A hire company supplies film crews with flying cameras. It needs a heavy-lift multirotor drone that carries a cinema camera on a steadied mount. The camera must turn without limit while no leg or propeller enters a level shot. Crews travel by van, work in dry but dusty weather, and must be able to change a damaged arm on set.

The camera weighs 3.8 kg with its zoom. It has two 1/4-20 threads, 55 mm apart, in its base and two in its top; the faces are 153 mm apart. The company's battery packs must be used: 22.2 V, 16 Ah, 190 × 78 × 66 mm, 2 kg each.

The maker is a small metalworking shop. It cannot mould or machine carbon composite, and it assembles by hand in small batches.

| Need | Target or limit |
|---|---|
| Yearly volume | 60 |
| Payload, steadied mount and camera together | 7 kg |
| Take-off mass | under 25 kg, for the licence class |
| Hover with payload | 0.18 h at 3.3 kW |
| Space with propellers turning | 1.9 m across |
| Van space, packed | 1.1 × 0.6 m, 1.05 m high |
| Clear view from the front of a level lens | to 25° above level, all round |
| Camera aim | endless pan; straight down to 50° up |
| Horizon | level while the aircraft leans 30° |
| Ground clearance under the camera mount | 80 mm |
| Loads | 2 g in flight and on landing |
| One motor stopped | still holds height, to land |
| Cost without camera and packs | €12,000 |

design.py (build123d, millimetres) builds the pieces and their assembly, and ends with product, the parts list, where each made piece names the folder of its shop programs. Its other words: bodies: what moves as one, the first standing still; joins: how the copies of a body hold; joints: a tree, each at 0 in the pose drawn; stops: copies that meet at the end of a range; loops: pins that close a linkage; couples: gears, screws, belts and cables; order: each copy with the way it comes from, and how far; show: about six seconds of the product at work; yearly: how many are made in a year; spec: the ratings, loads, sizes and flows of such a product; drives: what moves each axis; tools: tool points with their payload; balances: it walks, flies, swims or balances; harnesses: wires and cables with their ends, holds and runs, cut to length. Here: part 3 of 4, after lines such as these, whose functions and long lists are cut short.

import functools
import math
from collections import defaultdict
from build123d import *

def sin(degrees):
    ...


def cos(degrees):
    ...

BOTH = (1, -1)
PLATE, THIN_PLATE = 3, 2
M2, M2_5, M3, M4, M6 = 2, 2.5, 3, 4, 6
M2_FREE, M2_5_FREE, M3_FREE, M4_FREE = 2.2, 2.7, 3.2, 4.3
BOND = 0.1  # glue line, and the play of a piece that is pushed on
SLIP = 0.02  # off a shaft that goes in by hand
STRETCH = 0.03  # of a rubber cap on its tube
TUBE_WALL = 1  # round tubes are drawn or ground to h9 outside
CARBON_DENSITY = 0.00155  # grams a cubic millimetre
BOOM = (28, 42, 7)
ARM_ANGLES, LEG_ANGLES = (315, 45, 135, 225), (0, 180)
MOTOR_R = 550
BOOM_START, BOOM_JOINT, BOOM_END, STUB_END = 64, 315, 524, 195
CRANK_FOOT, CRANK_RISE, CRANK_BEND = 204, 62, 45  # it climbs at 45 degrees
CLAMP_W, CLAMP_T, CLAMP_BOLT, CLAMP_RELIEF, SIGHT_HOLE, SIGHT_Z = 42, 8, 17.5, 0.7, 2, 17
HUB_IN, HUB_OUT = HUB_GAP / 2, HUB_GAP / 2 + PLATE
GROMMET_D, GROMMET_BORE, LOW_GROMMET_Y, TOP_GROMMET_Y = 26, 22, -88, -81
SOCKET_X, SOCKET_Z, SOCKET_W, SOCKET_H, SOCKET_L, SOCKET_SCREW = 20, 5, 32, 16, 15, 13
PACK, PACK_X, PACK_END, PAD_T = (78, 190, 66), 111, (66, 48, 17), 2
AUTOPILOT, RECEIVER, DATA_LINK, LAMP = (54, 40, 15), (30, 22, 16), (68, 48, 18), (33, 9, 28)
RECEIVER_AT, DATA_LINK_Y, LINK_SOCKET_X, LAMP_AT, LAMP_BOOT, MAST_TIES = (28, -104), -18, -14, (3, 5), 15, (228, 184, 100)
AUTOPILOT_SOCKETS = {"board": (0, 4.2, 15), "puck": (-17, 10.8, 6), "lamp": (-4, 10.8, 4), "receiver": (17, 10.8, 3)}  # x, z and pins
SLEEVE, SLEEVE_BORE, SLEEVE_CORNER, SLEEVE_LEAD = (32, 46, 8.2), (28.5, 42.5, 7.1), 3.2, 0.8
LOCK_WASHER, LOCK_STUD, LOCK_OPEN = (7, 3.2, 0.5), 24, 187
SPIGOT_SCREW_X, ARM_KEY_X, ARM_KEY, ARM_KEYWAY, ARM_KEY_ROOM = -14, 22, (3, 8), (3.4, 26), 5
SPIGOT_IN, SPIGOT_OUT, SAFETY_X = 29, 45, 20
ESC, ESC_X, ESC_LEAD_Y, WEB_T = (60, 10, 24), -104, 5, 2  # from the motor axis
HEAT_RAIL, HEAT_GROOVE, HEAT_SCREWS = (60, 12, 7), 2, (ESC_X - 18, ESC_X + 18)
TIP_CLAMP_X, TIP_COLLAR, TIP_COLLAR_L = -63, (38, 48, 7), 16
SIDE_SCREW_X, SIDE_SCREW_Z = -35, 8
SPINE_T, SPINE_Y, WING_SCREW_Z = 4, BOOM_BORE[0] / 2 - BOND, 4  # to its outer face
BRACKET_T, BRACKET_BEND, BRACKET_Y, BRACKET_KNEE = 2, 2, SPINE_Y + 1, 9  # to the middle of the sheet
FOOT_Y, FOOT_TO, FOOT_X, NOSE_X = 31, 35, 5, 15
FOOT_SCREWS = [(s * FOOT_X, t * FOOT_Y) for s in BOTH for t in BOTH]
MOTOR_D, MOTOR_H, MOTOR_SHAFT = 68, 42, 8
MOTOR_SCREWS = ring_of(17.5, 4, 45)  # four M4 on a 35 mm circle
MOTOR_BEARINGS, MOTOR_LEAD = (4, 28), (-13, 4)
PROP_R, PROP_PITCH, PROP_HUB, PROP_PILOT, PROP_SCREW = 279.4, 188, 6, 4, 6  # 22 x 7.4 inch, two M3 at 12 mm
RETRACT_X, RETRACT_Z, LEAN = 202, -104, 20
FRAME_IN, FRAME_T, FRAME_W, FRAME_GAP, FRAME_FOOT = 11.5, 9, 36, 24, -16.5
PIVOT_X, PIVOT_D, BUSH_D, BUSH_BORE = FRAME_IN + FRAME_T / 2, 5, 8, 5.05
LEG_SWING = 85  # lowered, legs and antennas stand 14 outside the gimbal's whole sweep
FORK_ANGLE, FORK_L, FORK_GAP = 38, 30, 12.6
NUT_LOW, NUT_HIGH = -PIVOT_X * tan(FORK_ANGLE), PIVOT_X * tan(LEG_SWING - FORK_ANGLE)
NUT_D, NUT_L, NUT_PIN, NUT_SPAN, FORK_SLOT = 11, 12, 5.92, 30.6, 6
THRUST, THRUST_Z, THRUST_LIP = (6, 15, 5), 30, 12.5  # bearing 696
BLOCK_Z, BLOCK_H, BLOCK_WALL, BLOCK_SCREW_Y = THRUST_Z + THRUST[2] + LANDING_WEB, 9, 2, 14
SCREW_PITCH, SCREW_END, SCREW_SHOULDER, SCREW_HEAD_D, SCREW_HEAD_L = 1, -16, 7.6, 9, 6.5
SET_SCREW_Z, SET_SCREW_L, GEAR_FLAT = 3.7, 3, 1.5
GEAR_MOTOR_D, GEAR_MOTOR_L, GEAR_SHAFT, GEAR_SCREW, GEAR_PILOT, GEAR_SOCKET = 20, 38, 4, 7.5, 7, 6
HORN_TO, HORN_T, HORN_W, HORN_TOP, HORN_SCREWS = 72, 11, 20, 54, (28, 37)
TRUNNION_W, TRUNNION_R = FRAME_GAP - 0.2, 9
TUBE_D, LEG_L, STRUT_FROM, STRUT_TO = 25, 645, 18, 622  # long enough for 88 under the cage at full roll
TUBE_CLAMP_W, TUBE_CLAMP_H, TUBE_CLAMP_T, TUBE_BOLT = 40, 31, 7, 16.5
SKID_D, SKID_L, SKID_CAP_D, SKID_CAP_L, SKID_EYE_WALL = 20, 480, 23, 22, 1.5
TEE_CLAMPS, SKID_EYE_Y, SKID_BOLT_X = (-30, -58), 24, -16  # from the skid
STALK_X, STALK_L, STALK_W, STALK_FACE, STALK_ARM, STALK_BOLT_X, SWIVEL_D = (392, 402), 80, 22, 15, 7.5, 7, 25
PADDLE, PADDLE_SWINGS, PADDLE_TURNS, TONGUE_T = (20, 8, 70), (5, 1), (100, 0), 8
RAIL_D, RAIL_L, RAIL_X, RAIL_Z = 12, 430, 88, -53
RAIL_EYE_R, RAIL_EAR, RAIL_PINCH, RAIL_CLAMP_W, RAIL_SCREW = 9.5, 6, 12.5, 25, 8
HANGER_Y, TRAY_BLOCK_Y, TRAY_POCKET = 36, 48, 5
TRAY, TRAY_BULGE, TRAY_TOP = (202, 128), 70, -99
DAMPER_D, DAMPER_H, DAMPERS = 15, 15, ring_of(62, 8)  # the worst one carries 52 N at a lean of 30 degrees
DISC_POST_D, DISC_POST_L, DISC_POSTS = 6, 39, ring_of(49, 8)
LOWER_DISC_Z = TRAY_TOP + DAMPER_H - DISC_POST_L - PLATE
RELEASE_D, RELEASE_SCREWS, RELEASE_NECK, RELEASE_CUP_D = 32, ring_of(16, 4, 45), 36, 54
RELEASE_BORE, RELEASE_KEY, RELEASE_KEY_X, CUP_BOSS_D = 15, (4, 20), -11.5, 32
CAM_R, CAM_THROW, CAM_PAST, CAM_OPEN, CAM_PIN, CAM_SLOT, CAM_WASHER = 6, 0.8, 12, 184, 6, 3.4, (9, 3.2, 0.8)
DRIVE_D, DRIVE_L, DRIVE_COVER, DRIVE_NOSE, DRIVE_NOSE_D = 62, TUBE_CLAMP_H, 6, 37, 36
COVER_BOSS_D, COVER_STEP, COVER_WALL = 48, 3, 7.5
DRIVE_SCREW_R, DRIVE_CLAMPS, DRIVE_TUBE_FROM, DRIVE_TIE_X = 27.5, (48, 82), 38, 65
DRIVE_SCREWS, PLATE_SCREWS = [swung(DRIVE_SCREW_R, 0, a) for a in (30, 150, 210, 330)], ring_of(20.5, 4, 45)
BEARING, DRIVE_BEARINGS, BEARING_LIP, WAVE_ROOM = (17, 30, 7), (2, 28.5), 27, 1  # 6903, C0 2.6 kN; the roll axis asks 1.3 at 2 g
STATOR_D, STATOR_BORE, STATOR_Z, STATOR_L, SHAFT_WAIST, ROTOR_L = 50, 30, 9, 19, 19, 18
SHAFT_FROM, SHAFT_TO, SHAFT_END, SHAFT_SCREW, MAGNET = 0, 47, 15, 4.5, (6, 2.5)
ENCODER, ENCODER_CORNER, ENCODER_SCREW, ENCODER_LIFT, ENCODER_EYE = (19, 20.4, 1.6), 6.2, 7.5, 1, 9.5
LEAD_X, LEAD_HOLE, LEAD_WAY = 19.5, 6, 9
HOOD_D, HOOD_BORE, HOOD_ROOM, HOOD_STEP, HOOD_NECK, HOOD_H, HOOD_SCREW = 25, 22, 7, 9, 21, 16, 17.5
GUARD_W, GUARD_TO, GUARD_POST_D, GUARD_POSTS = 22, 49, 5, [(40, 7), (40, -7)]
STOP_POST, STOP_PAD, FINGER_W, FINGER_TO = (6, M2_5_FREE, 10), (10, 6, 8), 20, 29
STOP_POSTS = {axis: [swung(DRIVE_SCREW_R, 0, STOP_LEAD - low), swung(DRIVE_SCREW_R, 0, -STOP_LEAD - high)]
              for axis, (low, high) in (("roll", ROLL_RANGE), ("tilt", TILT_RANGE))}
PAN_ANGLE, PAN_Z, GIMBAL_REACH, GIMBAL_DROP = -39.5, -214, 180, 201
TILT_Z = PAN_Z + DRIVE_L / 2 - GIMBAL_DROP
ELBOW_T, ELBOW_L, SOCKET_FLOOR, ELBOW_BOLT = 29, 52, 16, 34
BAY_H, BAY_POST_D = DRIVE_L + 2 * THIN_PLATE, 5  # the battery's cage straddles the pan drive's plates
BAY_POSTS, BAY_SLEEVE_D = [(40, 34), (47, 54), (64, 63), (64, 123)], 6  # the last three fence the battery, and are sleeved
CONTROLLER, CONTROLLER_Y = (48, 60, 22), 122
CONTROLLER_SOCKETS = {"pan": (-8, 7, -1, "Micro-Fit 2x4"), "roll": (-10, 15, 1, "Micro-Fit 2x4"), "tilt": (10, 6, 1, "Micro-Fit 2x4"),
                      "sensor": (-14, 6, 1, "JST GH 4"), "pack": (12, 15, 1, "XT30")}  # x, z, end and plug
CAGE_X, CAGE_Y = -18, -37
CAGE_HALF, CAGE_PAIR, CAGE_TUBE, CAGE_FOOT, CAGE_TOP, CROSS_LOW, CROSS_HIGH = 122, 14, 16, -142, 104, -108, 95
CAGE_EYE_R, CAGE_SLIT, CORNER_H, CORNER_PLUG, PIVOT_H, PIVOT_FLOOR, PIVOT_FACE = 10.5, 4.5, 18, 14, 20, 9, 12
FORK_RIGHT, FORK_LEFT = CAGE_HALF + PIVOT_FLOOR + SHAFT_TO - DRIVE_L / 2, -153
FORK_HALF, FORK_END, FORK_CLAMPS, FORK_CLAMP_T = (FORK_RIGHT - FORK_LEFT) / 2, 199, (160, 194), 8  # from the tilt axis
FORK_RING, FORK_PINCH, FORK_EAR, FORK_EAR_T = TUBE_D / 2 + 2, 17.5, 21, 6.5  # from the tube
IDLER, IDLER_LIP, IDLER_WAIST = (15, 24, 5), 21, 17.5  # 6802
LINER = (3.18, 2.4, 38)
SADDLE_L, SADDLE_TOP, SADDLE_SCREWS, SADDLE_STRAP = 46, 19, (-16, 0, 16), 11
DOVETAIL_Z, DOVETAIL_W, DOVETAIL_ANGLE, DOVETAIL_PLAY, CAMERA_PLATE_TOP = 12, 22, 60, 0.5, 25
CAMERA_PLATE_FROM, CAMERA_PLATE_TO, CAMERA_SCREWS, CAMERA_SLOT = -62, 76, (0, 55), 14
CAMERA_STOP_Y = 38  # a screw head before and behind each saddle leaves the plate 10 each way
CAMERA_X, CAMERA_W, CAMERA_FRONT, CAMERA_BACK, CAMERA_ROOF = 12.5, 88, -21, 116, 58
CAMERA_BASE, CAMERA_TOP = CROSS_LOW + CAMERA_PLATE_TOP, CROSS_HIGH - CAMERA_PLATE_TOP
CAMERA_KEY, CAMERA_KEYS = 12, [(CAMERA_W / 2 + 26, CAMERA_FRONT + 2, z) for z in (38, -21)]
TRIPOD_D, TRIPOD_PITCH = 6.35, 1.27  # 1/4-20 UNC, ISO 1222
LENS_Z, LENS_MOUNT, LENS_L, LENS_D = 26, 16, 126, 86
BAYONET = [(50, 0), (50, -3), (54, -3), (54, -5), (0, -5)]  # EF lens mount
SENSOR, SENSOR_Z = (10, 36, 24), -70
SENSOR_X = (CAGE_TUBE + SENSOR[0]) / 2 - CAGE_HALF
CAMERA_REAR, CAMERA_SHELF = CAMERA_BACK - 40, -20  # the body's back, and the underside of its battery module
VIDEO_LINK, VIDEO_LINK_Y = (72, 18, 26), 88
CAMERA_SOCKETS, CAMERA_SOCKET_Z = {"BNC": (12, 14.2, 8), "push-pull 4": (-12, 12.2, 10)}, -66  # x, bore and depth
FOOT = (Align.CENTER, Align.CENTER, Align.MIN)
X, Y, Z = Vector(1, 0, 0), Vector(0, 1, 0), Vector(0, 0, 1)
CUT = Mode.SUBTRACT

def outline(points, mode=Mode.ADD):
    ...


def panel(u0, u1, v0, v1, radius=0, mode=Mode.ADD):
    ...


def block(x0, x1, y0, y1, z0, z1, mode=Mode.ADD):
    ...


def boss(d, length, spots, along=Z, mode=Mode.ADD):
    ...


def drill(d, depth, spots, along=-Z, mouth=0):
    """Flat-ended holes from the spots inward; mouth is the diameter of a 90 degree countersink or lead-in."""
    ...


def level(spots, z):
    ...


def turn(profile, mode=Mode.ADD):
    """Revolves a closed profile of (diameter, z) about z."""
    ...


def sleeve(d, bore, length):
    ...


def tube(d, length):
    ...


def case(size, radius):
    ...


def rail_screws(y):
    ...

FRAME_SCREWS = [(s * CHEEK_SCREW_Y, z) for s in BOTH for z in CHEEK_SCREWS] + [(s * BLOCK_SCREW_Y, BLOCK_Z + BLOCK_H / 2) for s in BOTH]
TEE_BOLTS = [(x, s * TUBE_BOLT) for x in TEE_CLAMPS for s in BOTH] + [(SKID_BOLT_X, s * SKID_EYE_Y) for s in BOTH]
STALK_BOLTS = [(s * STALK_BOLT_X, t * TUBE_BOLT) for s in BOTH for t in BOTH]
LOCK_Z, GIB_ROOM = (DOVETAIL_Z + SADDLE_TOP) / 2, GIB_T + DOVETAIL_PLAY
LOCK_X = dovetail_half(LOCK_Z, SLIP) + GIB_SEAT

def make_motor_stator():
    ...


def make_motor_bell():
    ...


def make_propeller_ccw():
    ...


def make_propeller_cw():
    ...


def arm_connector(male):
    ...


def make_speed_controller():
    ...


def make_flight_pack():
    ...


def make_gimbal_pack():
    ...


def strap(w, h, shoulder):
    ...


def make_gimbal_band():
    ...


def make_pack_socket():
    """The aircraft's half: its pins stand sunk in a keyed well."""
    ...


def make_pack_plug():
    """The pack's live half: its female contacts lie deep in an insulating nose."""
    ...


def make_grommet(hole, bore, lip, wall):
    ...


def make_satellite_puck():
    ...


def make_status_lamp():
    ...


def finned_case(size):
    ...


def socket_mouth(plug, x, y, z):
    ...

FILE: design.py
def make_autopilot():
    with BuildPart() as part:
        add(case(AUTOPILOT, 3))
        for x, z, pins in AUTOPILOT_SOCKETS.values():
            socket_mouth(f"JST GH {pins}", x, -AUTOPILOT[1] / 2, z)
    return part.part


def make_data_link():
    w, length, h = DATA_LINK
    with BuildPart() as part:
        add(finned_case(DATA_LINK))
        socket_mouth("JST GH 4", LINK_SOCKET_X, length / 2, h / 2)
        for s in BOTH:  # SMA sockets
            drill(8.2, 4, [(s * w / 2, 0, h / 2)], -s * X)
    return part.part


def make_gimbal_controller():
    with BuildPart() as part:
        add(finned_case(CONTROLLER))
        for x, z, end, plug in CONTROLLER_SOCKETS.values():
            socket_mouth(plug, x, end * CONTROLLER[1] / 2, z)
    return part.part


def make_gear_motor():
    with BuildPart() as part:
        d = GEAR_MOTOR_D
        turn([(GEAR_SHAFT + BOND, -1), (6.9, -1), (6.9, 0), (d, 0), (d, 15), (d - 1, 15), (d - 1, GEAR_MOTOR_L), (0, GEAR_MOTOR_L), (0, 8),
              (GEAR_SHAFT + BOND, 8)])
        drill(M2_5, 5, [(0, s * GEAR_SCREW, 0) for s in BOTH], Z)
    return part.part


def make_gear_motor_shaft():
    with BuildPart() as part:
        boss(GEAR_SHAFT - SLIP, BLOCK_H + 6.4, [(0, 0, 7.9)], -Z)
        block(GEAR_FLAT, GEAR_SHAFT, -GEAR_SHAFT, GEAR_SHAFT, -BLOCK_H, -2, CUT)
    return part.part


def make_antenna_tongue():
    with BuildPart() as part:
        with BuildSketch(Plane.XZ):
            Circle(SWIVEL_D / 2 - 2)
            panel(-4, 4, -SWIVEL_D / 2 - 1, 0)
            Circle(M3_FREE / 2, mode=CUT)
        extrude(amount=TONGUE_T / 2, both=True)
    return part.part


def end_cap(tube_d, d, length):
    bore = tube_d * (1 - STRETCH)
    with BuildPart() as part:
        turn([(0, 0), (bore, 0), (bore, 3 - length), (d, 3 - length), (d, 3), (0, 3)])
        fillet(part.edges().group_by(Axis.Z)[-1], 2.5)
    return part.part


def make_tube_plug():
    with BuildPart() as part:
        bore = (TUBE_D - 2 * TUBE_WALL) * (1 + STRETCH)
        turn([(0, 0), (bore - 4, 0), (bore - 4, -10), (bore, -10), (bore, 0), (TUBE_D, 0), (TUBE_D, 2), (TUBE_D - 5, 4), (0, 4)])
    return part.part


def make_damper_end():
    with BuildPart() as part:
        turn([(M3, 0), (DAMPER_D, 0), (DAMPER_D, 1), (5.5, 1), (5.5, 4.5), (0, 4.5), (0, 4), (M3, 4)])
    return part.part


def make_damper():
    with BuildPart() as part:
        with BuildSketch(Plane.XY.offset(1)):
            Circle(DAMPER_D / 2)
        extrude(amount=DAMPER_H - 2)
        drill(5.5, 4.5, [(0, 0, 0)], Z)
        drill(5.5, 4.5, [(0, 0, DAMPER_H)])
    return part.part


def make_video_link():
    with BuildPart() as part:
        add(finned_case(VIDEO_LINK))
        boss(6, 36, [(s * (VIDEO_LINK[0] / 2 - 6), 0, VIDEO_LINK[2] - 1) for s in BOTH])  # aerials
    return part.part


def make_drive_stator():
    with BuildPart() as part:
        Cylinder(STATOR_D / 2 - SLIP, STATOR_L, align=FOOT)
        chamfer(part.edges().filter_by(GeomType.CIRCLE), 0.5)
        with BuildSketch():
            Circle(STATOR_BORE / 2)
            with PolarLocations(STATOR_BORE / 2 + 3, 12, 15):
                Rectangle(9, 2)
        extrude(amount=STATOR_L, mode=CUT)
    return part.part

def make_camera():
    """Body with media bay and side grip; x from the lens axis, y and z from the tilt axis."""
    side, front = CAMERA_W / 2, CAMERA_FRONT
    with BuildPart() as part:
        block(-side, side, front, CAMERA_REAR, CAMERA_BASE, CAMERA_ROOF)
        chamfer(part.edges(), 3)
        block(2 - side, side - 2, front + 33, CAMERA_BACK, CAMERA_SHELF, CAMERA_TOP - 3)  # battery and fan module
        block(-30, 30, front + 10, CAMERA_REAR, CAMERA_ROOF, CAMERA_TOP)  # top plate
        with BuildSketch(Plane.XZ.offset(-front)):  # lens mount
            panel(4 - side, side - 4, LENS_Z - 38, CAMERA_ROOF - 3, 8)
        extrude(amount=5)
        boss(72, LENS_MOUNT, [(0, front, LENS_Z)], -Y)
        for (d, near), (_, far) in zip(BAYONET[::2], BAYONET[1::2]):
            drill(d, near - far, [(0, front - LENS_MOUNT - near, LENS_Z)], Y)
        for x in (-17, -9, 9, 17):  # air inlet
            block(x - 2.5, x + 2.5, front, front + 5, CAMERA_BASE + 12, LENS_Z - 44, CUT)
        block(-side, side, front, front + 1, CAMERA_BASE + 9, CAMERA_BASE + 10.5, CUT)
        boss(24, 9, [(0, front + 5, -46)], -Y)
        drill(13, 1, [(0, front - 4, -46)], Y)
        boss(8, 1.5, [(s * 32, front, -50) for s in BOTH], -Y)  # sound sockets
        drill(3.5, 6, [(s * 32, front - 1.5, -50) for s in BOTH], Y)
        for y in range(front + 15, front + 83, 18):  # side ribs
            block(side - 3, side, y, y + 6, CAMERA_BASE, -50, CUT)
        with BuildSketch(Plane.XZ.offset(-front - 2)):  # media bay
            outline([(side - 1, -46), (side + 34, -46), (side + 38, -41), (side + 38, 46), (side + 26, 56), (side - 1, 56)])
        extrude(amount=-66)
        boss(CAMERA_KEY + 4, 2.5, CAMERA_KEYS, -Y)
        drill(CAMERA_KEY, 2.5, CAMERA_KEYS, -Y)
        boss(4, 1.5, [(side + 29, front + 2, z) for z in (0, 10)], -Y)  # user keys
        drill(8, 1, [(32, front, -67)], Y)  # microphone
        for s in BOTH:  # seams of the front covers
            block(s * 24, s * 39, front, front + 0.6, -40, -39, CUT)
        for x, d, depth in CAMERA_SOCKETS.values():
            drill(d, depth, [(x, CAMERA_REAR, CAMERA_SOCKET_Z)], -Y)
            boss(2, depth - 3, [(x, CAMERA_REAR - depth, CAMERA_SOCKET_Z)], Y)
        with BuildSketch(Plane.XY.offset(CAMERA_BASE)):  # side grip
            panel(-side - 44, 1 - side, front + 2, front + 58, 4)
            panel(-side - 62, -side - 32, front - 14, front + 40, 13)
        extrude(amount=128)
        for z in range(-53, 15, 13):
            block(-side - 63, -side - 31, front - 15, front - 11, z, z + 2, CUT)
        block(-side - 63, -side - 31, front - 15, front - 9, CAMERA_BASE + 10, CAMERA_BASE + 11, CUT)  # battery door
        block(-side - 32, -side - 3, front, front + 2.6, CAMERA_BASE + 10, CAMERA_BASE + 11, CUT)
        drill(TRIPOD_D, 8, [(0, y, CAMERA_BASE) for y in CAMERA_SCREWS], Z)
        drill(TRIPOD_D, 8, [(0, y, CAMERA_TOP) for y in CAMERA_SCREWS])
    return part.part


def make_zoom_lens():
    d = LENS_D
    with BuildPart() as part:
        turn([*reversed(BAYONET), (62, 0), (62, 8), (d - 10, 14), (d - 10, 20), (d - 4, 22), (d - 4, 44), (d - 7, 45), (d - 7, 47), (d - 4, 48),
              (d - 4, 74), (d - 7, 75), (d - 2, 77), (d - 2, 108),
              (d - 5, 109), (d - 5, 111), (d, 113), (d, LENS_L), (d - 5, LENS_L), (d - 5, LENS_L - 4), (0, LENS_L - 4)])
        for ring, z, length in ((d - 4, 24, 18), (d - 2, 80, 26)):  # ribs of the zoom and focus rings
            with Locations((0, 0, z)), PolarLocations(ring / 2, 48):
                Box(1.4, 2.4, length, align=FOOT)
        with BuildSketch(Plane.YZ.offset(d / 2 - 9)), Locations((0, 61)):  # switch panel
            RectangleRounded(34, 15, 4)
        extrude(amount=8.5)
        block(d / 2 - 1, d / 2 + 1, -6, 6, 58, 64)
    return part.part


def make_camera_screw():
    with BuildPart() as part:
        turn([(0, -12), (TRIPOD_D, -12), (TRIPOD_D, 0), (9.5, 0), (9.5, 6.3), (0, 6.3)])
        with BuildSketch(Plane.XY.offset(6.3)):
            RegularPolygon(2.4, 6, major_radius=False)
        extrude(amount=-3, mode=CUT)
    return part.part


# ---------------------------------------------------------------- standard parts

HEADS = {"Cap screw": ("ISO4762", {2: (3.8, 2, 1.5), 2.5: (4.5, 2.5, 2), 3: (5.5, 3, 2.5), 4: (7, 4, 3)}),
         "Button screw": ("ISO7380", {2.5: (4.7, 1.4, 1.5), 3: (5.7, 1.65, 2), 4: (7.6, 2.2, 2.5)}),
         "Sunk screw": ("ISO10642", {3: (6.72, 0, 2)})}  # head diameter, height and key


def make_screw(kind, d, length):
    head, height, key = HEADS[kind][1][d]
    top = {"Cap screw": [(d, 0), (head, 0), (head, height)],
           "Button screw": [(d, 0), (head, 0), (head, 0.2 * height), (0.55 * head, height)],
           "Sunk screw": [(d, (d - head) / 2), (head, 0)]}[kind]
    with BuildPart() as part:
        turn([(0, -length), (0.76 * d, -length), (d, 0.12 * d - length), *top, (0, height)])
        with BuildSketch(Plane.XY.offset(height)):
            RegularPolygon(key / 2, 6, major_radius=False)
        extrude(amount=-0.4 * d, mode=CUT)
    return part.part


def make_set_screw(d, length):
    with BuildPart() as part:
        turn([(0, -length), (0.76 * d, -length), (d, 0.12 * d - length), (d, 0), (0, 0)])
        with BuildSketch():
            RegularPolygon(d / 4, 6, major_radius=False)
        extrude(amount=-0.4 * d, mode=CUT)
    return part.part


def make_stud(d, length):
    with BuildPart() as part:
        turn([(0, -length), (0.76 * d, -length), (d, 0.12 * d - length), (d, 0), (0, 0)])
    return part.part


def make_nut(d, flats, height, collar=0):
    with BuildPart() as part:
        with BuildSketch():
            RegularPolygon(flats / 2, 6, major_radius=False)
        extrude(amount=height)
        if collar:
            boss(flats - 0.4, collar, [(0, 0, height)])
        drill(d, height + collar, [(0, 0, 0)], Z)
    return part.part


def make_dowel(d, length):
    with BuildPart() as part:
        Cylinder(d / 2, length, align=FOOT)
        chamfer(part.edges().filter_by(GeomType.CIRCLE), d / 10)
    return part.part


def bearing_ring(size, outer):
    bore, d, width = size
    middle, r = bore + 0.32 * (d - bore), 0.3
    with BuildPart() as part:
        if outer:
            turn([(middle + 0.2, 0), (d - 2 * r, 0), (d, r), (d, width - r), (d - 2 * r, width), (middle + 0.2, width)])
        else:
            turn([(bore + 2 * r, 0), (middle, 0), (middle, width), (bore + 2 * r, width), (bore, width - r), (bore, r)])
    return part.part


# ---------------------------------------------------------------- parts list

LAMINATE = "phenolic laminate"
TUBING, PROFILE = "aluminium 6061-T6", "aluminium 6063-T6"
ALLOY, HARD_ALLOY, SHEET_ALLOY = "aluminium 6061-T6", "aluminium 7075-T6", "aluminium 5052-H32"
CARBON, GRAPHITE, BLACK, SILVER, RED = "#1c1c1f plastic", "#2c2d31 anodised", "#161618 anodised", "aluminium", "#a82a3c anodised"
PIECES, MAKERS = {}, {}


def made(material, finish, *names):
    for name in names:
        folder = name.lower().replace(" ", "_")
        PIECES[name], MAKERS[name] = {"folder": folder, "material": material, "finish": finish}, globals()["make_" + folder]


def bought(name, maker, sold_as, finish=None, material=None, grams=None, **more):
    given = {"bought": sold_as, "finish": finish, "material": material, "grams": grams, **more}
    PIECES[name], MAKERS[name] = {key: value for key, value in given.items() if value}, maker


def tapped(d, pitch, spots, way):
    return [{"male": False, "d": d, "pitch": pitch, "from": list(spot), "to": list(Vector(spot) + way)} for spot in spots]


made(LAMINATE, CARBON, "Front panel", "Rear panel", "Hub cover", "Battery deck", "Bay floor", "Bay frame", "Pan guard", "Tilt guard")
made(HARD_ALLOY, BLACK, "Bottom plate", "Top plate", "Motor plate", "Tee plate", "Gimbal tray", "Upper disc", "Lower disc", "Drive back plate",
     "Drive front plate", "Pan lower plate", "Pan upper plate", "Release lever", "Roll yoke", "Fork clamp", "Fork cap", "Tail cap")
made("aluminium A356", "#2c2d31 paint", "Crank")
made(TUBING, GRAPHITE, "Leg strut", "Pan boom", "Drop tube")
made(PROFILE, GRAPHITE, "Outer boom", "Stub boom")
made(ALLOY, GRAPHITE, "Camera plate")
made(ALLOY, SILVER, "Coupler", "Coupler spigot", "Heat rail")
made(ALLOY, SILVER, "Boom clamp", "Tip collar", "Nose spacer", "Propeller cap", "Retract hanger", "Retract inner plate", "Retract outer plate",
     "Retract cheek", "Retract cap", "Stop horn", "Leg collar")
made(ALLOY, BLACK, "Root clamp", "Panel post", "Deck post", "Mast foot", "Mast head", "Motor block", "Bearing cap", "Tube clamp", "Skid eye",
     "Rail hanger", "Tray block", "Disc post",
     "Release spigot", "Release cup", "Release collar", "Clamp lever", "Drive housing", "Pan housing", "Drive cover", "Boom elbow", "Roll hub",
     "Tail block", "Guard post", "Bay post", "Idler housing",
     "Cage corner", "Cage pivot", "Tilt pivot", "Stop post", "Camera saddle", "Saddle strap")
made(ALLOY, RED, "Thumb nut")
made(HARD_ALLOY, RED, "Bracket spine", "Lock lever")
made(HARD_ALLOY, SILVER, "Trunnion", "Drive shaft", "Roll shaft", "Idler pin", "Mast")
made(SHEET_ALLOY, RED, "Motor bracket")
made(SHEET_ALLOY, SILVER, "Controller web")
made("stainless steel 303", "stainless steel", "Lead screw", "Cam pin", "Lock pin")
made("brass C360", "brass", "Dovetail gib")
made("phosphor bronze", "bronze", "Barrel nut", "Pivot bush")
PIECES["Lead screw"]["threads"] = [{"male": True, "d": M6, "pitch": SCREW_PITCH, "from": [0, 0, THRUST_Z - BLOCK_Z], "to": [0, 0, SCREW_END - BLOCK_Z]}]
PIECES["Barrel nut"]["threads"] = tapped(M6, SCREW_PITCH, [(NUT_D / 2, 0, 0)], -NUT_D * X)
made("PA12", "black plastic", "Socket holder", "Plug holder", "Antenna stalk", "Encoder hood", "Gimbal cradle")
made("acetal (POM)", "black plastic", "Board spacer")
made("foam", "black foam", "Pack pad", "Autopilot pad", "Bay pad")
made("FR4", "green plastic", "Power board", "Encoder board")

# Plain lengths of stock tube: diameter and length
CARBON_TUBES = {"Skid": (SKID_D, SKID_L), "Rail": (RAIL_D, RAIL_L),
                "Fork tube right": (TUBE_D, FORK_END - DRIVE_TUBE_FROM), "Fork tube left": (TUBE_D, FORK_END - SOCKET_FLOOR),
                "Cage upright": (CAGE_TUBE, CAGE_TOP - CAGE_FOOT), "Cage cross tube": (CAGE_TUBE, 2 * (CAGE_HALF - CAGE_EYE_R))}
for tube_name, (across, long) in CARBON_TUBES.items():
    bought(tube_name, functools.partial(tube, across, long), f"roll-wrapped carbon fibre tube {across} x {across - 2 * TUBE_WALL}, {long:g} long",
           "#2c2d31 plastic", "carbon fibre", round(math.pi * (across - TUBE_WALL) * TUBE_WALL * long * CARBON_DENSITY))

OUTRUNNER = "brushless outrunner motor 6015, 170 rpm/V, 44.4 V 2000 W peak"
bought("Motor stator", make_motor_stator, OUTRUNNER, BLACK, "aluminium", 262, threads=tapped(M4, 0.7, level(MOTOR_SCREWS, 0), 7 * Z))
bought("Motor bell", make_motor_bell, OUTRUNNER, "#232428 anodised", "steel", 170,
       threads=tapped(M3, 0.5, [(0, s * PROP_SCREW, MOTOR_H) for s in BOTH], -6 * Z))
bought("Motor bearing", lambda: sleeve(16, MOTOR_SHAFT, 5), OUTRUNNER, "steel", "steel", 4)
bought("Propeller CCW", make_propeller_ccw, "carbon propeller 22 x 7.4 CCW", "#3a3b40 plastic", "carbon fibre", 58)
bought("Propeller CW", make_propeller_cw, "carbon propeller 22 x 7.4 CW", "#3a3b40 plastic", "carbon fibre", 58)
bought("Speed controller", make_speed_controller, "brushless speed controller (ESC) 14S 60 V 60 A with current limit and short-circuit cut-off", BLACK,
       "aluminium", 45)
bought("Arm socket", lambda: arm_connector(False), "hybrid connector socket, polarised, 2 x 90 A and 3 signal, 500 V", "yellow plastic", "PA6", 11)
bought("Arm plug", lambda: arm_connector(True), "hybrid connector plug, polarised, 2 x 90 A and 3 signal, 500 V", "yellow plastic", "PA6", 11)
FLIGHT_PACK = "LiPo battery pack 6S 22.2 V 16 Ah 25C with protection and thermistor"
bought("Flight pack", make_flight_pack, FLIGHT_PACK, "#8d8f92 plastic", "LiPo", 1990)
bought("Pack end", lambda: case((*PACK_END[:2], 1), PACK_END[2]), FLIGHT_PACK, "#232022 plastic", "PP", 5)
bought("Pack strap", lambda: strap(PACK[0], PACK[2] + PAD_T + PLATE, 3), "hook-and-loop strap 20 x 350", "black fabric", "fabric", 8, flexible=True)
bought("Pack socket", make_pack_socket, "keyed anti-spark panel socket, 2 shrouded pins, 180 A (400 A for 10 s) 500 V", "black plastic", "PA6", 26,
       threads=tapped(M3, 0.5, [(0, s * SOCKET_SCREW, 0) for s in BOTH], 6 * Z))
bought("Pack plug", make_pack_plug, "keyed anti-spark plug, 2 recessed female contacts, 180 A (400 A for 10 s) 500 V", "black plastic", "PA6", 28)
bought("Grommet", lambda: make_grommet(GROMMET_D, GROMMET_BORE, GROMMET_D + 2, PLATE), "rubber grommet 26 x 22 x 3", "black rubber", "rubber", 1)
bought("Lead grommet", lambda: make_grommet(LEAD_HOLE, 4.6, 7.4, COVER_WALL), "rubber grommet 6 x 4.6 x 7.5", "black rubber", "rubber", 0.2)
bought("Wire bush", lambda: sleeve(*LINER), "nylon tube 1/8 inch, as a cable bush", "white plastic", "PA6", 0.2)
bought("Autopilot", make_autopilot, "flight controller with inertial sensors and barometer, 5 V 3 W", "grey plastic", "aluminium", 90)
bought("Radio receiver", lambda: finned_case(RECEIVER), "2.4 GHz radio receiver, 5 V 0.3 W", "black plastic", "ABS", 14)
bought("Data link", make_data_link, "2.4 GHz data link radio, 12 V 6 W", BLACK, "aluminium", 70)
bought("Satellite puck", make_satellite_puck, "GNSS receiver and compass module, 5 V 0.5 W", "black plastic", "ASA", 45)
bought("Status lamp", make_status_lamp, "LED status module, 5 V 0.5 W", "#d8d8d4 plastic", "PC", 13)
ANTENNA = "2.4 GHz blade antenna with swivel tongue and lead"
bought("Antenna tongue", make_antenna_tongue, ANTENNA, "#34353a plastic", "ASA", 3)
bought("Blade antenna", lambda: case(PADDLE, 2.5), ANTENNA, "#34353a plastic", "ASA", 11)
GEAR_MOTOR = "gear motor 20 mm, 12 V 7 W, 31:1, 300 rpm at 0.08 N m, 0.2 N m at 1.4 A, end play 0.3, with Hall sensor"
bought("Gear motor", make_gear_motor, GEAR_MOTOR, "#3c3c40 paint", "steel", 46, threads=tapped(M2_5, 0.45, [(0, s * GEAR_SCREW, 0) for s in BOTH], 5 * Z))
bought("Gear motor shaft", make_gear_motor_shaft, GEAR_MOTOR, "steel", "steel", 2)
bought("Skid cap", lambda: end_cap(SKID_D, SKID_CAP_D, SKID_CAP_L), "rubber end cap for 20 mm tube", "black rubber", "rubber EPDM", 5)
bought("Rail cap", lambda: end_cap(RAIL_D, 15, 16), "rubber end cap for 12 mm tube", "black rubber", "rubber EPDM", 2)
bought("Tube plug", make_tube_plug, "rubber plug for 25 x 1 tube", "black rubber", "rubber EPDM", 3)
DAMPER = "bonded rubber mount 15 x 15, M3 inside at both ends, 55 Shore A, 130 N"
bought("Damper", make_damper, DAMPER, "grey rubber", "rubber NR", 2.5)
bought("Damper end", make_damper_end, DAMPER, "zinc steel", "steel", 1.8, threads=tapped(M3, 0.5, [(0, 0, 0)], 4 * Z))
bought("Stop pad", lambda: sleeve(STOP_PAD[0], STOP_PAD[1] * (1 - STRETCH), STOP_PAD[2]), "rubber sleeve 10 x 6 x 10", "black rubber", "rubber EPDM", 0.6)
TORQUE_MOTOR = "frameless brushless torque motor 50 x 19, 14.8 V 16 W, 0.55 N m at 2.9 A, 1.5 N m at 7.8 A"
bought("Drive stator", make_drive_stator, TORQUE_MOTOR, "copper", "steel", 105)
bought("Drive rotor", lambda: sleeve(STATOR_BORE - 1, SHAFT_WAIST + 0.04, ROTOR_L), TORQUE_MOTOR, "steel", "steel", 40)
bought("Encoder magnet", lambda: sleeve(MAGNET[0], 0, MAGNET[1]), "MAGNET 6x2.5")
bought("Encoder spacer", lambda: sleeve(4.5, M2_FREE, ENCODER_LIFT), "nylon spacer M2 x 1", "white plastic", "PA6", 0.1)
bought("Gimbal controller", make_gimbal_controller, "three-axis gimbal controller with 8 A motor drivers and radio, 14.8 V 2 W", BLACK, "aluminium", 60)
bought("Gimbal pack", make_gimbal_pack, "LiPo battery pack 4S 14.8 V 1.5 Ah 25C with protection and thermistor", "#77787a plastic", "LiPo", 170)
bought("Post sleeve", lambda: sleeve(BAY_SLEEVE_D, BAY_POST_D * (1 - STRETCH), BAY_H - 1), "silicone sleeving 6 x 5", "black rubber", "rubber silicone", 0.4)
bought("Gimbal band", make_gimbal_band, "round rubber band 24 x 2.5", "black rubber", "rubber EPDM", 0.5)
bought("Cage sensor", lambda: case(SENSOR, 2), "inertial sensor module with CAN bus, 5 V 0.1 W", "black plastic", "ABS", 10)
bought("Video link", make_video_link, "5.8 GHz SDI video transmitter with run/stop output, 14.8 V 6 W", BLACK, "aluminium", 60)
CAMERA_KIT = "cinema camera with its own battery, side grip, zoom lens and filter"  # sold apart, joined by bayonet and thread
bought("Camera", make_camera, CAMERA_KIT, "#232427 paint", "aluminium", 3000,
       threads=[*tapped(TRIPOD_D, TRIPOD_PITCH, [(0, y, CAMERA_BASE) for y in CAMERA_SCREWS], 8 * Z),
                *tapped(TRIPOD_D, TRIPOD_PITCH, [(0, y, CAMERA_TOP) for y in CAMERA_SCREWS], -8 * Z)])
bought("Zoom lens", make_zoom_lens, CAMERA_KIT, "#55555a paint", "aluminium", 810)
bought("Lens filter", lambda: sleeve(LENS_D - 5, 0, 2), CAMERA_KIT, "#5a2c68 plastic", "glass", 25)
bought("Menu key", lambda: sleeve(CAMERA_KEY, 5, 3), CAMERA_KIT, SILVER, "aluminium", 1)
bought("Record key", lambda: sleeve(CAMERA_KEY, 0, 3), CAMERA_KIT, RED, "aluminium", 1)
bought("Camera screw", make_camera_screw, "socket screw 1/4-20 UNC x 12", "steel", "stainless steel", 5,
       threads=[{"male": True, "d": TRIPOD_D, "pitch": TRIPOD_PITCH, "from": [0, 0, 0], "to": [0, 0, -12]}])
bought("Gimbal bearing outer", lambda: bearing_ring(BEARING, True), "BEARING 6903")
bought("Gimbal bearing inner", lambda: bearing_ring(BEARING, False), "BEARING 6903")
bought("Preload washer", lambda: sleeve(BEARING[1] - 0.4, BEARING_LIP - 0.5, WAVE_ROOM), "bearing preload washer 29.6 x 26.5, 2 high, 20 N at 1", "steel",
       "spring steel", 0.3)
bought("Idler bearing outer", lambda: bearing_ring(IDLER, True), "BEARING 6802")
bought("Idler bearing inner", lambda: bearing_ring(IDLER, False), "BEARING 6802")
bought("Screw bearing outer", lambda: bearing_ring(THRUST, True), "BEARING 696")
bought("Screw bearing inner", lambda: bearing_ring(THRUST, False), "BEARING 696")
bought("Tail bearing outer", lambda: bearing_ring(THRUST, True), "BEARING 696")
bought("Tail bearing inner", lambda: bearing_ring(THRUST, False), "BEARING 696")
bought("Lock stud", lambda: make_stud(M3, LOCK_STUD), f"ROD M3x{LOCK_STUD}", "stainless steel")
bought("Lever washer", lambda: sleeve(*LOCK_WASHER), "ISO7089 M3", "stainless steel")
bought("Pivot pin", lambda: sleeve(PIVOT_D, 0, FRAME_W), "ISO2338 5x36")
bought("Set screw", lambda: make_set_screw(M3, SET_SCREW_L), "ISO4026 M3x3")
bought("Arm key", lambda: make_dowel(*ARM_KEY), "ISO2338 3x8")
bought("Release key", lambda: make_dowel(*RELEASE_KEY), "ISO2338 4x20")
bought("Cam washer", lambda: sleeve(*CAM_WASHER), "large washer M3, ISO 7093, 300 HV", "zinc steel", "steel", 0.3)
bought("Lock nut", lambda: make_nut(M3, 5.5, 2.4, 1.6), "ISO10511 M3")
bought("Thin nut", lambda: make_nut(M6, 10, 3), "ISO4035 M6")

# ---------------------------------------------------------------- places and order of assembly

PLACES, BODIES, SPINS = defaultdict(list), defaultdict(list, airframe=[]), {}
JOINS, JOINTS, DRIVES, STOPS, LOOPS, COUPLES, HARNESSES = [], [], [], [], [], [], []


def at(frame, *point):
    return [round(v, 3) for v in (frame * Pos(*point)).position]


def toward(frame, way):
    return [round(v, 6) for v in (frame * Pos(way)).position - frame.position]


def aim(point, z, x=None):
    """A place at the point, with the piece's z (and x) along the ways given."""
    return Plane(point, x_dir=x, z_dir=z).location


def join(kind, first, *others):
    JOINS.extend([first, other, kind] for other in others)


class Bench:
    """A sub-assembly: it places copies in its frame, and keeps the steps in which they go together."""

    def __init__(self, name, frame, body="airframe"):
        self.name, self.frame, self.body, self.steps = name, frame, body, []

    def copy(self, piece, place, body=None):
        PLACES[piece].append(self.frame * place)
        name = f"{piece}-{len(PLACES[piece])}"
        BODIES[body or self.body].append(name)
        return name

    def step(self, copies, way=None, travel=40, **more):
        self.steps.append({"put": copies, **({"from": toward(self.frame, way), "travel": travel} if way is not None and self.steps else {}), **more})
        return copies

    def put(self, piece, place=Pos(), way=Z, travel=40, body=None):
        return self.several(piece, [place], way, travel, body)[0]

    def several(self, piece, places, way=Z, travel=40, body=None):
        return self.step([self.copy(piece, place, body) for place in places], way, travel)

    def screws(self, kind, d, length, spots, way, body=None):
        """Screws whose heads bear at the spots and face the way given."""
        # In tapped metal they take medium threadlocker, and those that are set by hand have a nylon patch; no join lists these
        piece = f"{kind} M{d}x{length}"
        bought(piece, functools.partial(make_screw, kind, d, length), f"{HEADS[kind][0]} M{d}x{length}", "stainless steel")
        return self.several(piece, [aim(spot, way) for spot in spots], way, length + 2, body)

    def nuts(self, spots, way):
        return self.several("Lock nut", [aim(spot, way) for spot in spots], way, 8)

    def bearing(self, piece, place, way, outer, inner):
        return self.step([self.copy(piece + " outer", place, outer), self.copy(piece + " inner", place, inner)], way, 60)

    def fit(self, group, way=Z, travel=60):
        first = not self.steps
        self.steps.append({"group": group.name, "steps": group.steps})
        self.step(["@" + group.name], None if first else way, travel)


def hinge(name, on, frame, point, axis, **more):
    JOINTS.append({"name": name, "type": "hinge", "on": on, "moves": name, "at": at(frame, *point), "axis": toward(frame, axis), **more})


HUB_Z = -TILT_Z - CAGE_FOOT
AIR = Pos(0, 0, HUB_Z)
ARMS = [AIR * Rot(0, 0, angle) for angle in ARM_ANGLES]
TIPS = [arm * Pos(MOTOR_R, 0, CRANK_RISE) for arm in ARMS]
SIDES = [AIR * Rot(0, 0, angle) for angle in LEG_ANGLES]
RETRACTS = [side * Pos(RETRACT_X, 0, RETRACT_Z) * Rot(0, -LEAN, 0) for side in SIDES]
LEGS = [retract * Pos(PIVOT_X, 0, 0) for retract in RETRACTS]
PAN = AIR * Rot(0, 0, PAN_ANGLE)
PAN_BOOM = PAN * Pos(0, 0, PAN_Z + DRIVE_L / 2)
CAGE = PAN * Pos(CAGE_X, CAGE_Y, TILT_Z)
DRIVE_FRAMES = {"pan": PAN * aim((0, 0, PAN_Z), Z, Y),
                "roll": PAN * aim((0, GIMBAL_REACH + DRIVE_L / 2, TILT_Z), -Y, Z),
                "tilt": CAGE * aim((FORK_RIGHT + DRIVE_L / 2, 0, 0), -X, Y)}
BRIDGES = Pos(0, 0, CROSS_LOW), Pos(0, 0, CROSS_HIGH) * Rot(0, 180, 0)
UPRIGHT, OVER, ABOUT, REARWARD = Pos(), Rot(180, 0, 0), Rot(0, 0, 180), Rot(0, 0, 90)
PAN_SHAFT = AIR * Pos(0, 0, PAN_Z) * REARWARD  # keyed to the airframe


def inner_arm(k):
    bench, joint = Bench(f"inner arm {k + 1}", ARMS[k]), Pos(BOOM_JOINT, 0, CRANK_RISE)
    crank = bench.put("Crank")
    spigot = bench.put("Coupler spigot", joint, X)
    join("glue", crank, spigot, bench.put("Coupler", joint, X, 80))  # both cure on a gauge boom, which sets them in line
    bench.screws("Button screw", 3, 8, [(BOOM_JOINT + SPIGOT_SCREW_X, 0, CRANK_RISE - SLEEVE[1] / 2)], -Z)
    join("press", bench.put("Arm key", joint * Pos(ARM_KEY_X, 0, -SLEEVE[1] / 2), -Z), spigot)
    holder = bench.put("Socket holder", joint * Pos(SPIGOT_OUT, 0, 0) * ABOUT, X)
    socket = bench.put("Arm socket", joint * Pos(SPIGOT_OUT, 0, 0) * ABOUT, X)
    join("glue", holder, spigot, socket)
    return bench


def rotor_frame(k, flip):
    return TIPS[k] * flip * Pos(0, 0, HUB_OUT)


def motor_on_plate(k, storey, flip):
    rotor = f"rotor {k + 1} {storey}"
    bench = Bench(f"motor {k + 1} {storey}", rotor_frame(k, flip))
    bench.put("Motor plate", Pos(0, 0, -PLATE))
    stator, bell = bench.copy("Motor stator", UPRIGHT), bench.copy("Motor bell", Rot(0, 0, blade_angle(k, flip)), rotor)
    bench.step([stator, bell, *[bench.copy("Motor bearing", Pos(0, 0, z)) for z in MOTOR_BEARINGS]], Z)
    bench.screws("Button screw", 4, 8, level(MOTOR_SCREWS, -PLATE), -Z)
    bench.several("Motor bracket", [Pos(0, 0, -HUB_OUT) * turned for turned in (UPRIGHT, ABOUT)], -Z)
    bench.screws("Button screw", 3, 6, level(FOOT_SCREWS, -PLATE - BRACKET_T), -Z)
    hinge(rotor, "airframe", bench.frame, (0, 0, MOTOR_H / 2), Z if flip is UPRIGHT else -Z)
    DRIVES.append({"joint": rotor, "by": [stator, bell], "rated": 1.2, "peak": 2.6, "speed": 39000})
    return bench


def blade_angle(k, flip):
    return -ARM_ANGLES[k] * (1 if flip is UPRIGHT else -1)


def outer_arm(k):
    bench, plug_at = Bench(f"outer arm {k + 1}", TIPS[k]), Pos(BOOM_JOINT + SPIGOT_OUT - MOTOR_R, 0, 0)
    web = bench.put("Controller web")
    holder = bench.put("Plug holder", plug_at, -X)
    join("glue", holder, web, bench.put("Arm plug", plug_at, -X))  # plug and socket each cure mated to a gauge, which sets their pins in line
    join("glue", web, bench.put("Heat rail"))  # thermal epoxy
    for s, flip in zip(BOTH, (UPRIGHT, OVER)):
        join("glue", bench.put("Speed controller", flip * Pos(ESC_X, WEB_T / 2, 0), s * Y), web)  # thermal tape, which peels off
        bench.put("Nose spacer", aim((NOSE_X, s * WEB_T / 2, 0), s * Y), s * Y)
        bench.put("Bracket spine", aim((0, s * (SPINE_Y - SPINE_T), 0), s * Y, X), s * Y)
    bench.screws("Cap screw", 3, 30, [(NOSE_X, SPINE_Y, 0)], Y)
    bench.nuts([(NOSE_X, -SPINE_Y, 0)], -Y)
    collar = bench.put("Tip collar", way=-X, travel=190)
    boom = bench.put("Outer boom", Pos(BOOM_JOINT - MOTOR_R, 0, 0), -X, 190)
    join("glue", collar, boom)
    bench.screws("Button screw", 3, 6, [(x, 0, BOOM[1] / 2) for x in HEAT_SCREWS], Z)
    for s, flip in zip(BOTH, (UPRIGHT, OVER)):
        bench.screws("Button screw", 3, 10, [(SIDE_SCREW_X, s * TIP_COLLAR[0] / 2, t * SIDE_SCREW_Z) for t in BOTH], s * Y)
        join("clamp", bench.put("Boom clamp", Pos(TIP_CLAMP_X, 0, 0) * flip, s * Z), boom)
        bench.fit(motor_on_plate(k, "upper" if s > 0 else "lower", flip), s * Z)
        for t in BOTH:
            bench.screws("Button screw", 3, 6, [(u * FOOT_X, t * (SPINE_Y + BRACKET_T), s * WING_SCREW_Z) for u in BOTH], t * Y)
    bolts = [(TIP_CLAMP_X, s * CLAMP_BOLT) for s in BOTH]
    bench.screws("Cap screw", 3, 60, level(bolts, -HUB_OUT), -Z)
    bench.nuts(level(bolts, HUB_OUT), Z)
    join("clamp", f"Coupler-{k + 1}", boom)
    return bench


def screw_drive(k, side):
    screw, nut = f"{side} screw", f"{side} nut"
    bench, top = Bench(f"{side} screw drive", RETRACTS[k]), BLOCK_Z + BLOCK_H
    bench.put("Motor block", Pos(0, 0, BLOCK_Z))
    motor = bench.step([bench.copy("Gear motor", Pos(0, 0, top)), bench.copy("Gear motor shaft", Pos(0, 0, top), screw)], Z)
    bench.screws("Cap screw", 2.5, 6, [(0, s * GEAR_SCREW, top - BLOCK_WALL) for s in BOTH], -Z)
    spindle = bench.put("Lead screw", Pos(0, 0, BLOCK_Z), -Z, body=screw)
    bench.put("Set screw", aim((GEAR_FLAT + SET_SCREW_L, 0, BLOCK_Z + SET_SCREW_Z), X), X, body=screw)
    bench.put("Bearing cap", Pos(0, 0, BLOCK_Z), -Z, 60)
    bench.screws("Cap screw", 3, 16, [(0, s * BLOCK_SCREW_Y, top) for s in BOTH], Z)
    bench.bearing("Screw bearing", Pos(0, 0, THRUST_Z), -Z, "airframe", screw)
    bench.put("Thin nut", Pos(0, 0, THRUST_Z) * OVER, -Z, 60, screw)  # with high-strength threadlocker
    barrel = bench.put("Barrel nut", aim((0, 0, NUT_LOW), Y, Z), -Z, body=nut)
    hinge(screw, "airframe", bench.frame, (0, 0, BLOCK_Z), Z, range=[-360 * (NUT_HIGH - NUT_LOW) / SCREW_PITCH, 0])
    JOINTS.append({"name": nut, "type": "slide", "on": "airframe", "moves": nut, "at": at(bench.frame, 0, 0, NUT_LOW),
                   "axis": toward(bench.frame, Z), "range": [0, NUT_HIGH - NUT_LOW]})
    COUPLES.append({"follows": nut, "drive": screw, "ratio": -SCREW_PITCH / 360, "between": [barrel, spindle]})
    DRIVES.append({"joint": screw, "by": motor, "rated": 0.08, "peak": 0.2, "speed": 1800})  # the leg's weight asks 0.06; the screw locks itself
    return bench


def retract(k, side):
    leg, bench, n = f"{side} leg", Bench(f"{side} retract", RETRACTS[k]), k + 1
    bench.fit(screw_drive(k, side))
    cheek = bench.put("Retract cheek", way=Y)
    bench.put("Retract cheek", ABOUT, -Y)
    pivot = Bench(f"{side} pivot", LEGS[k])
    plate = pivot.put("Retract outer plate")
    horn = pivot.put("Stop horn", Pos(-PIVOT_X, 0, 0), X)
    pivot.screws("Cap screw", 3, 12, [(3.2 - FRAME_T / 2, 0, z) for z in HORN_SCREWS], -X)
    fork = Bench(f"{side} trunnion", LEGS[k], leg)
    join("press", fork.put("Trunnion"), fork.put("Pivot bush", aim((0, -TRUNNION_W / 2, 0), Y), -Y))
    pivot.fit(fork, -Z)
    join("press", pivot.put("Pivot pin", aim((0, -FRAME_W / 2, 0), Y), -Y), plate)
    bench.fit(pivot, Vector(cos(FORK_ANGLE), 0, sin(FORK_ANGLE)))
    bench.put("Retract inner plate", Pos(-PIVOT_X, 0, 0), -X)
    for s in BOTH:
        bench.screws("Button screw", 3, 14, [(s * (FRAME_IN + FRAME_T), y, z) for y, z in FRAME_SCREWS], s * X)
    hinge(leg, "airframe", LEGS[k], (0, 0, 0), Y, range=[0, LEG_SWING])
    LOOPS.append({"between": [leg, f"{side} nut"], "type": "slot", "at": at(bench.frame, 0, 0, NUT_LOW), "axis": toward(bench.frame, Y),
                  "along": toward(bench.frame, Vector(cos(FORK_ANGLE), 0, sin(FORK_ANGLE)))})
    STOPS.append({"joint": leg, "at": 0, "between": [f"Leg collar-{n}", horn]})
    STOPS.append({"joint": f"{side} nut", "at": 0, "between": [f"Leg collar-{n}", horn]})
    STOPS.append({"joint": f"{side} nut", "at": NUT_HIGH - NUT_LOW, "between": [f"Barrel nut-{n}", cheek]})
    return bench


def swivel(k):
    return Pos(STALK_X[k], 0, -STALK_L) * Rot(0, PADDLE_SWINGS[k], 0)

def landing_leg(k, side):
    bench, tee, high = Bench(f"{side} strut", LEGS[k], f"{side} leg"), Pos(LEG_L, 0, 0), TUBE_CLAMP_H / 2
    front = -Y if k == 0 else Y
    bench.put("Tee plate", tee * Pos(0, 0, -high - THIN_PLATE))
    clamps = bench.several("Tube clamp", [tee * Pos(x, 0, 0) for x in TEE_CLAMPS])
    eyes = bench.several("Skid eye", [tee * Pos(0, s * SKID_EYE_Y, 0) for s in BOTH])
    skid = bench.put("Skid", tee * aim((0, -SKID_L / 2, 0), Y), -Y, SKID_L)
    root = aim((STRUT_FROM, 0, 0), X, X.cross(front))
    strut = bench.put("Leg strut", root, -X, 50)
    bench.put("Tee plate", tee * Pos(0, 0, high))
    bench.screws("Cap screw", 3, 40, [(LEG_L + x, y, -high - THIN_PLATE) for x, y in TEE_BOLTS], -Z)
    bench.nuts([(LEG_L + x, y, high + THIN_PLATE) for x, y in TEE_BOLTS], Z)
    for s in BOTH:
        join("press", bench.put("Skid cap", tee * aim((0, s * SKID_L / 2, 0), s * Y), s * Y), skid)
    join("glue", strut, bench.put("Leg collar", root, -X), f"Trunnion-{k + 1}")
    stalk = STALK_X[k]
    halves = [bench.put("Antenna stalk", Pos(stalk, 0, 0), -Y)]
    blade = swivel(k) * Pos(0, 0, -SWIVEL_D / 2 - 1 - PADDLE[2]) * Rot(0, 0, PADDLE_TURNS[k])
    bench.step([bench.copy("Antenna tongue", swivel(k)), bench.copy("Blade antenna", blade)], Y)
    halves.append(bench.put("Antenna stalk", Pos(stalk, 0, 0) * ABOUT, Y))
    for spots, half, length in (([Vector(stalk + x, 0, z) for x, z in STALK_BOLTS], STALK_FACE, 35), ([Vector(stalk, 0, -STALK_L)], STALK_ARM, 20)):
        bench.screws("Cap screw", 3, length, [spot + half * front for spot in spots], front)
        bench.nuts([spot - half * front for spot in spots], -front)
    join("clamp", strut, *clamps, *halves)
    join("clamp", skid, *eyes)
    return bench


def rail_clamps(bench, piece, y, flip, way):
    """Four clamps, for the right and then the left rail, each with its pinch screw."""
    clamps = []
    for s in BOTH:
        for t in BOTH:
            place = Pos(s * RAIL_X, t * y, RAIL_Z) * (ABOUT if t > 0 else UPRIGHT) * flip
            clamps.append(bench.put(piece, place, way))
            bench.screws("Cap screw", 3, 12, [(place * Pos(RAIL_EAR, 0, RAIL_PINCH)).position], -t * X)
    return clamps


def isolator():
    bench, upper = Bench("isolator", AIR), TRAY_TOP + DAMPER_H
    bench.put("Gimbal tray", Pos(0, 0, TRAY_TOP - PLATE))
    for x, y in DAMPERS:
        foot = Pos(x, y, TRAY_TOP)
        bench.step([bench.copy("Damper", foot), bench.copy("Damper end", foot), bench.copy("Damper end", Pos(x, y, upper) * OVER)], Z)
    bench.screws("Button screw", 3, 6, level(DAMPERS, TRAY_TOP - PLATE), -Z)
    bench.put("Upper disc", Pos(0, 0, upper))
    bench.screws("Button screw", 3, 6, level(DAMPERS, upper + PLATE), Z)
    bench.several("Disc post", [Pos(x, y, upper - DISC_POST_L) for x, y in DISC_POSTS], -Z)
    bench.screws("Button screw", 3, 8, level(DISC_POSTS, upper + PLATE), Z)
    bench.put("Lower disc", Pos(0, 0, LOWER_DISC_Z), -Z)
    bench.screws("Button screw", 3, 8, level(DISC_POSTS, LOWER_DISC_Z), -Z)
    bench.put("Release spigot", Pos(0, 0, LOWER_DISC_Z) * REARWARD, -Z)
    bench.screws("Button screw", 3, 8, level(RELEASE_SCREWS, LOWER_DISC_Z + PLATE), Z)
    rail_clamps(bench, "Tray block", TRAY_BLOCK_Y, UPRIGHT, Z)
    bench.screws("Button screw", 3, 8, level(rail_screws(TRAY_BLOCK_Y), TRAY_TOP - PLATE), -Z)
    return bench


def battery_bay():
    bench, top = Bench("battery bay", PAN_BOOM, "pan"), BAY_H / 2
    bench.put("Bay floor", Pos(0, 0, -top - PLATE))
    posts = bench.several("Bay post", [Pos(x, y, -top) for x, y in BAY_POSTS])
    bench.screws("Button screw", 2.5, 8, level(BAY_POSTS, -top - PLATE), -Z)
    for post, (x, y) in zip(posts[1:], BAY_POSTS[1:]):
        join("press", bench.put("Post sleeve", Pos(x, y, 0.5 - top)), post)
    bench.put("Bay frame", Pos(0, 0, top))
    bench.screws("Button screw", 2.5, 8, level(BAY_POSTS, top + THIN_PLATE), Z)
    return bench


GUARDS = ("pan", "tilt")


def encoder_plate(axis, body):
    """A drive's back plate, with the encoder board and the guard's posts."""
    bench, board = Bench(f"{axis} encoder plate", DRIVE_FRAMES[axis], body), -THIN_PLATE - ENCODER_LIFT
    bench.put("Pan lower plate" if axis == "pan" else "Drive back plate", Pos(0, 0, -THIN_PLATE))
    bench.several("Encoder spacer", [Pos(0, s * ENCODER_SCREW, board) for s in BOTH], -Z)
    bench.put("Encoder board", Pos(0, 0, board) * OVER, -Z)
    bench.screws("Cap screw", 2, 5, [(0, s * ENCODER_SCREW, board - ENCODER[2]) for s in BOTH], -Z)
    if axis in GUARDS:
        bench.several("Guard post", [Pos(x, y, -THIN_PLATE - HOOD_H) for x, y in GUARD_POSTS], -Z)
        bench.screws("Button screw", 2.5, 6, level(GUARD_POSTS, 0), Z)
    return bench


def gimbal_drive(axis, case_body, shaft_body, tube_piece):
    """A direct drive between two plates, which clamp its tube."""
    frame = DRIVE_FRAMES[axis]
    bench, spindle = Bench(f"{axis} drive", frame, case_body), Bench(f"{axis} spindle", PAN_SHAFT if axis == "pan" else frame, shaft_body)
    housing = bench.put("Pan housing" if axis == "pan" else "Drive housing")
    stator = bench.put("Drive stator", Pos(0, 0, STATOR_Z), -Z)
    shaft = spindle.put("Roll shaft" if axis == "roll" else "Drive shaft")
    rotor = spindle.put("Drive rotor", Pos(0, 0, STATOR_Z + (STATOR_L - ROTOR_L) / 2), -Z)
    join("glue", stator, housing)
    join("glue", shaft, rotor, spindle.put("Encoder magnet", Pos(0, 0, SHAFT_FROM), -Z))
    for z, way in zip(DRIVE_BEARINGS, (-Z, Z)):
        join("press", shaft, spindle.bearing("Gimbal bearing", Pos(0, 0, z), way, case_body, shaft_body)[1])
    bench.fit(spindle, -Z)
    cover = Bench(f"{axis} cover", frame, case_body)
    lid = cover.put("Drive cover")
    join("snap", cover.put("Lead grommet", Pos(LEAD_X, 0, 0)), lid)
    cover.put("Preload washer", Pos(0, 0, DRIVE_BEARINGS[0] - WAVE_ROOM))
    bench.fit(cover, -Z)
    bench.screws("Button screw", 2.5, 8, level(DRIVE_SCREWS, COVER_STEP), -Z)
    bench.fit(encoder_plate(axis, case_body), -Z)
    if axis in GUARDS:  # the roll drive's go in with its tail cap
        bench.screws("Button screw", 3, 8, level(PLATE_SCREWS, -THIN_PLATE), -Z)
    clamps = bench.several("Tube clamp", [Pos(x, 0, DRIVE_L / 2) for x in DRIVE_CLAMPS])
    join("clamp", bench.put(tube_piece, aim((DRIVE_TUBE_FROM, 0, DRIVE_L / 2), X, Z), X, 60), *clamps)
    bench.put("Pan upper plate" if axis == "pan" else "Drive front plate", Pos(0, 0, DRIVE_L))
    bench.screws("Button screw", 2.5, 8, level(DRIVE_SCREWS, DRIVE_L + THIN_PLATE), Z)
    for s in BOTH:
        bolts, bay = [(x, s * TUBE_BOLT) for x in DRIVE_CLAMPS], axis == "pan" and s < 0
        if bay:
            bench.fit(battery_bay(), -Y)
        bench.screws("Cap screw", 3, 45 if bay else 40, level(bolts, DRIVE_L + THIN_PLATE + bay * THIN_PLATE), Z)
        bench.nuts(level(bolts, -THIN_PLATE - bay * PLATE), -Z)
    for x, y in STOP_POSTS.get(axis, ()):
        top = DRIVE_L + THIN_PLATE + STOP_POST[2]
        post = bench.put("Stop post", Pos(x, y, top - STOP_POST[2]))
        bench.screws("Button screw", 2.5, 20, [(x, y, top)], Z)
        join("press", bench.put("Stop pad", Pos(x, y, top - STOP_PAD[2])), post)
    DRIVES.append({"joint": axis, "by": [stator, rotor], "rated": 0.55, "peak": 1.5, "speed": 100 if axis == "roll" else 150})
    return bench


def cage_bridge(name, place):
    """Two cross tubes between corner clamps, with the saddle for a camera plate."""
    bench = Bench(name, CAGE * place, "tilt")
    x = CAMERA_X * toward(place, X)[0]
    tubes = bench.several("Cage cross tube", [aim((CAGE_EYE_R - CAGE_HALF, s * CAGE_PAIR, 0), X) for s in BOTH])
    for s, turned in zip(BOTH, (UPRIGHT, ABOUT)):
        corner = bench.put("Cage corner", turned * Pos(CAGE_HALF, 0, 0), s * X)
        join("glue", corner, *tubes)
        bench.screws("Button screw", 3, 25, [(s * (CAGE_HALF - CAGE_EYE_R), 0, 0)], -s * X)
        bench.put("Clamp lever", aim((s * (CAGE_HALF + CAGE_EYE_R), 0, 0), s * X, Y - toward(place, Z)[2] * Z), s * X)
    join("clamp", bench.put("Camera saddle", Pos(x, 0, 0)), *tubes)
    join("clamp", bench.put("Saddle strap", Pos(x, 0, 0) * OVER, -Z), *tubes)
    bench.screws("Cap screw", 3, 16, [(x + dx, 0, -SADDLE_STRAP) for dx in SADDLE_SCREWS], -Z)
    bench.put("Dovetail gib", Pos(x, 0, 0), -Y)
    bench.screws("Cap screw", 3, 16, [(x + LOCK_X + 16, 0, LOCK_Z)], X)
    return bench


def camera_cage():
    bench = Bench("cage", CAGE, "tilt")
    bench.fit(cage_bridge("lower bridge", BRIDGES[0]))
    for k, (s, turned) in enumerate(zip(BOTH, (UPRIGHT, ABOUT))):
        uprights = bench.several("Cage upright", [Pos(s * CAGE_HALF, t * CAGE_PAIR, CAGE_FOOT) for t in BOTH], Z, 60)
        pivot = bench.put("Tilt pivot" if s > 0 else "Cage pivot", turned * Pos(CAGE_HALF, 0, 0), Z, 130)
        for upright in uprights:
            join("clamp", upright, pivot, f"Cage corner-{k + 1}", f"Cage corner-{4 - k}")
    bench.fit(cage_bridge("upper bridge", BRIDGES[1]))
    pin = bench.put("Idler pin", aim((-CAGE_HALF - PIVOT_FLOOR, 0, 0), -X, Y), -X)
    bench.screws("Cap screw", 3, 25, [(CAGE_EYE_R - CAGE_HALF, 0, s * SHAFT_SCREW) for s in BOTH], X)
    join("glue", bench.put("Wire bush", aim((CAGE_EYE_R + 4 - CAGE_HALF, 0, 0), -X), -X), pin)
    join("glue", bench.put("Cage sensor", Pos(SENSOR_X, 0, SENSOR_Z), X), "Cage upright-3", "Cage upright-4")  # foam tape
    return bench


def mount_camera(bench):
    """The camera, with a plate above and below, slides into both dovetails from the front; the rear stop screws then make it captive."""
    camera, mount = Bench("camera", CAGE * Pos(CAMERA_X, 0, 0), "tilt"), aim((0, CAMERA_FRONT - LENS_MOUNT, LENS_Z), -Y, X)
    camera.step([camera.copy("Camera", UPRIGHT), camera.copy("Zoom lens", mount), camera.copy("Lens filter", mount * Pos(0, 0, LENS_L - 4)),
                 *[camera.copy(key, aim(spot, -Y)) for key, spot in zip(("Menu key", "Record key"), CAMERA_KEYS)]])
    for plate, way in zip(BRIDGES, (-Z, Z)):
        camera.put("Camera plate", plate, way)
        camera.several("Camera screw", [plate * aim((0, y, SADDLE_TOP), -Z) for y in CAMERA_SCREWS], way)
        camera.screws("Cap screw", 4, 6, [(plate * Pos(0, -CAMERA_STOP_Y, DOVETAIL_Z)).position], way)
    join("glue", camera.put("Video link", Pos(0, VIDEO_LINK_Y, CAMERA_SHELF) * OVER, -Z, 70), "Camera-1")  # hook-and-loop tape
    bench.frame, bench.body = camera.frame, "tilt"
    bench.fit(camera, -Y, 160)
    for plate, way in zip(BRIDGES, (-Z, Z)):
        bench.screws("Cap screw", 4, 6, [(plate * Pos(0, CAMERA_STOP_Y, DOVETAIL_Z)).position], way)


def fork_side(bench, tube_copy, turned):
    """The two split clamps and the plug on a fork tube; the bench's frame lies on the tube, at the tilt axis."""
    out = Vector(toward(turned, X))
    for y in FORK_CLAMPS:
        seat = Pos(0, y, 0) * turned
        join("clamp", tube_copy, bench.put("Fork clamp", seat, -out), bench.put("Fork cap", seat * ABOUT, out))
        bench.screws("Cap screw", 3, 12, [FORK_EAR_T * out + Vector(0, y, s * FORK_PINCH) for s in BOTH], out)
    join("press", bench.put("Tube plug", aim((0, FORK_END, 0), Y), Y), tube_copy)


def close_drive(bench, axis, body):
    bench.frame, bench.body, guard = DRIVE_FRAMES[axis], body, -2 * THIN_PLATE - HOOD_H
    bench.put("Encoder hood", Pos(0, 0, -THIN_PLATE) * OVER, -Z, 20)
    bench.screws("Cap screw", 2, 8, [(0, s * HOOD_SCREW, -2 * THIN_PLATE) for s in BOTH], -Z)
    bench.put(f"{axis.title()} guard", Pos(0, 0, guard), -Z, 20)
    bench.screws("Button screw", 2.5, 6, level(GUARD_POSTS, guard), -Z)
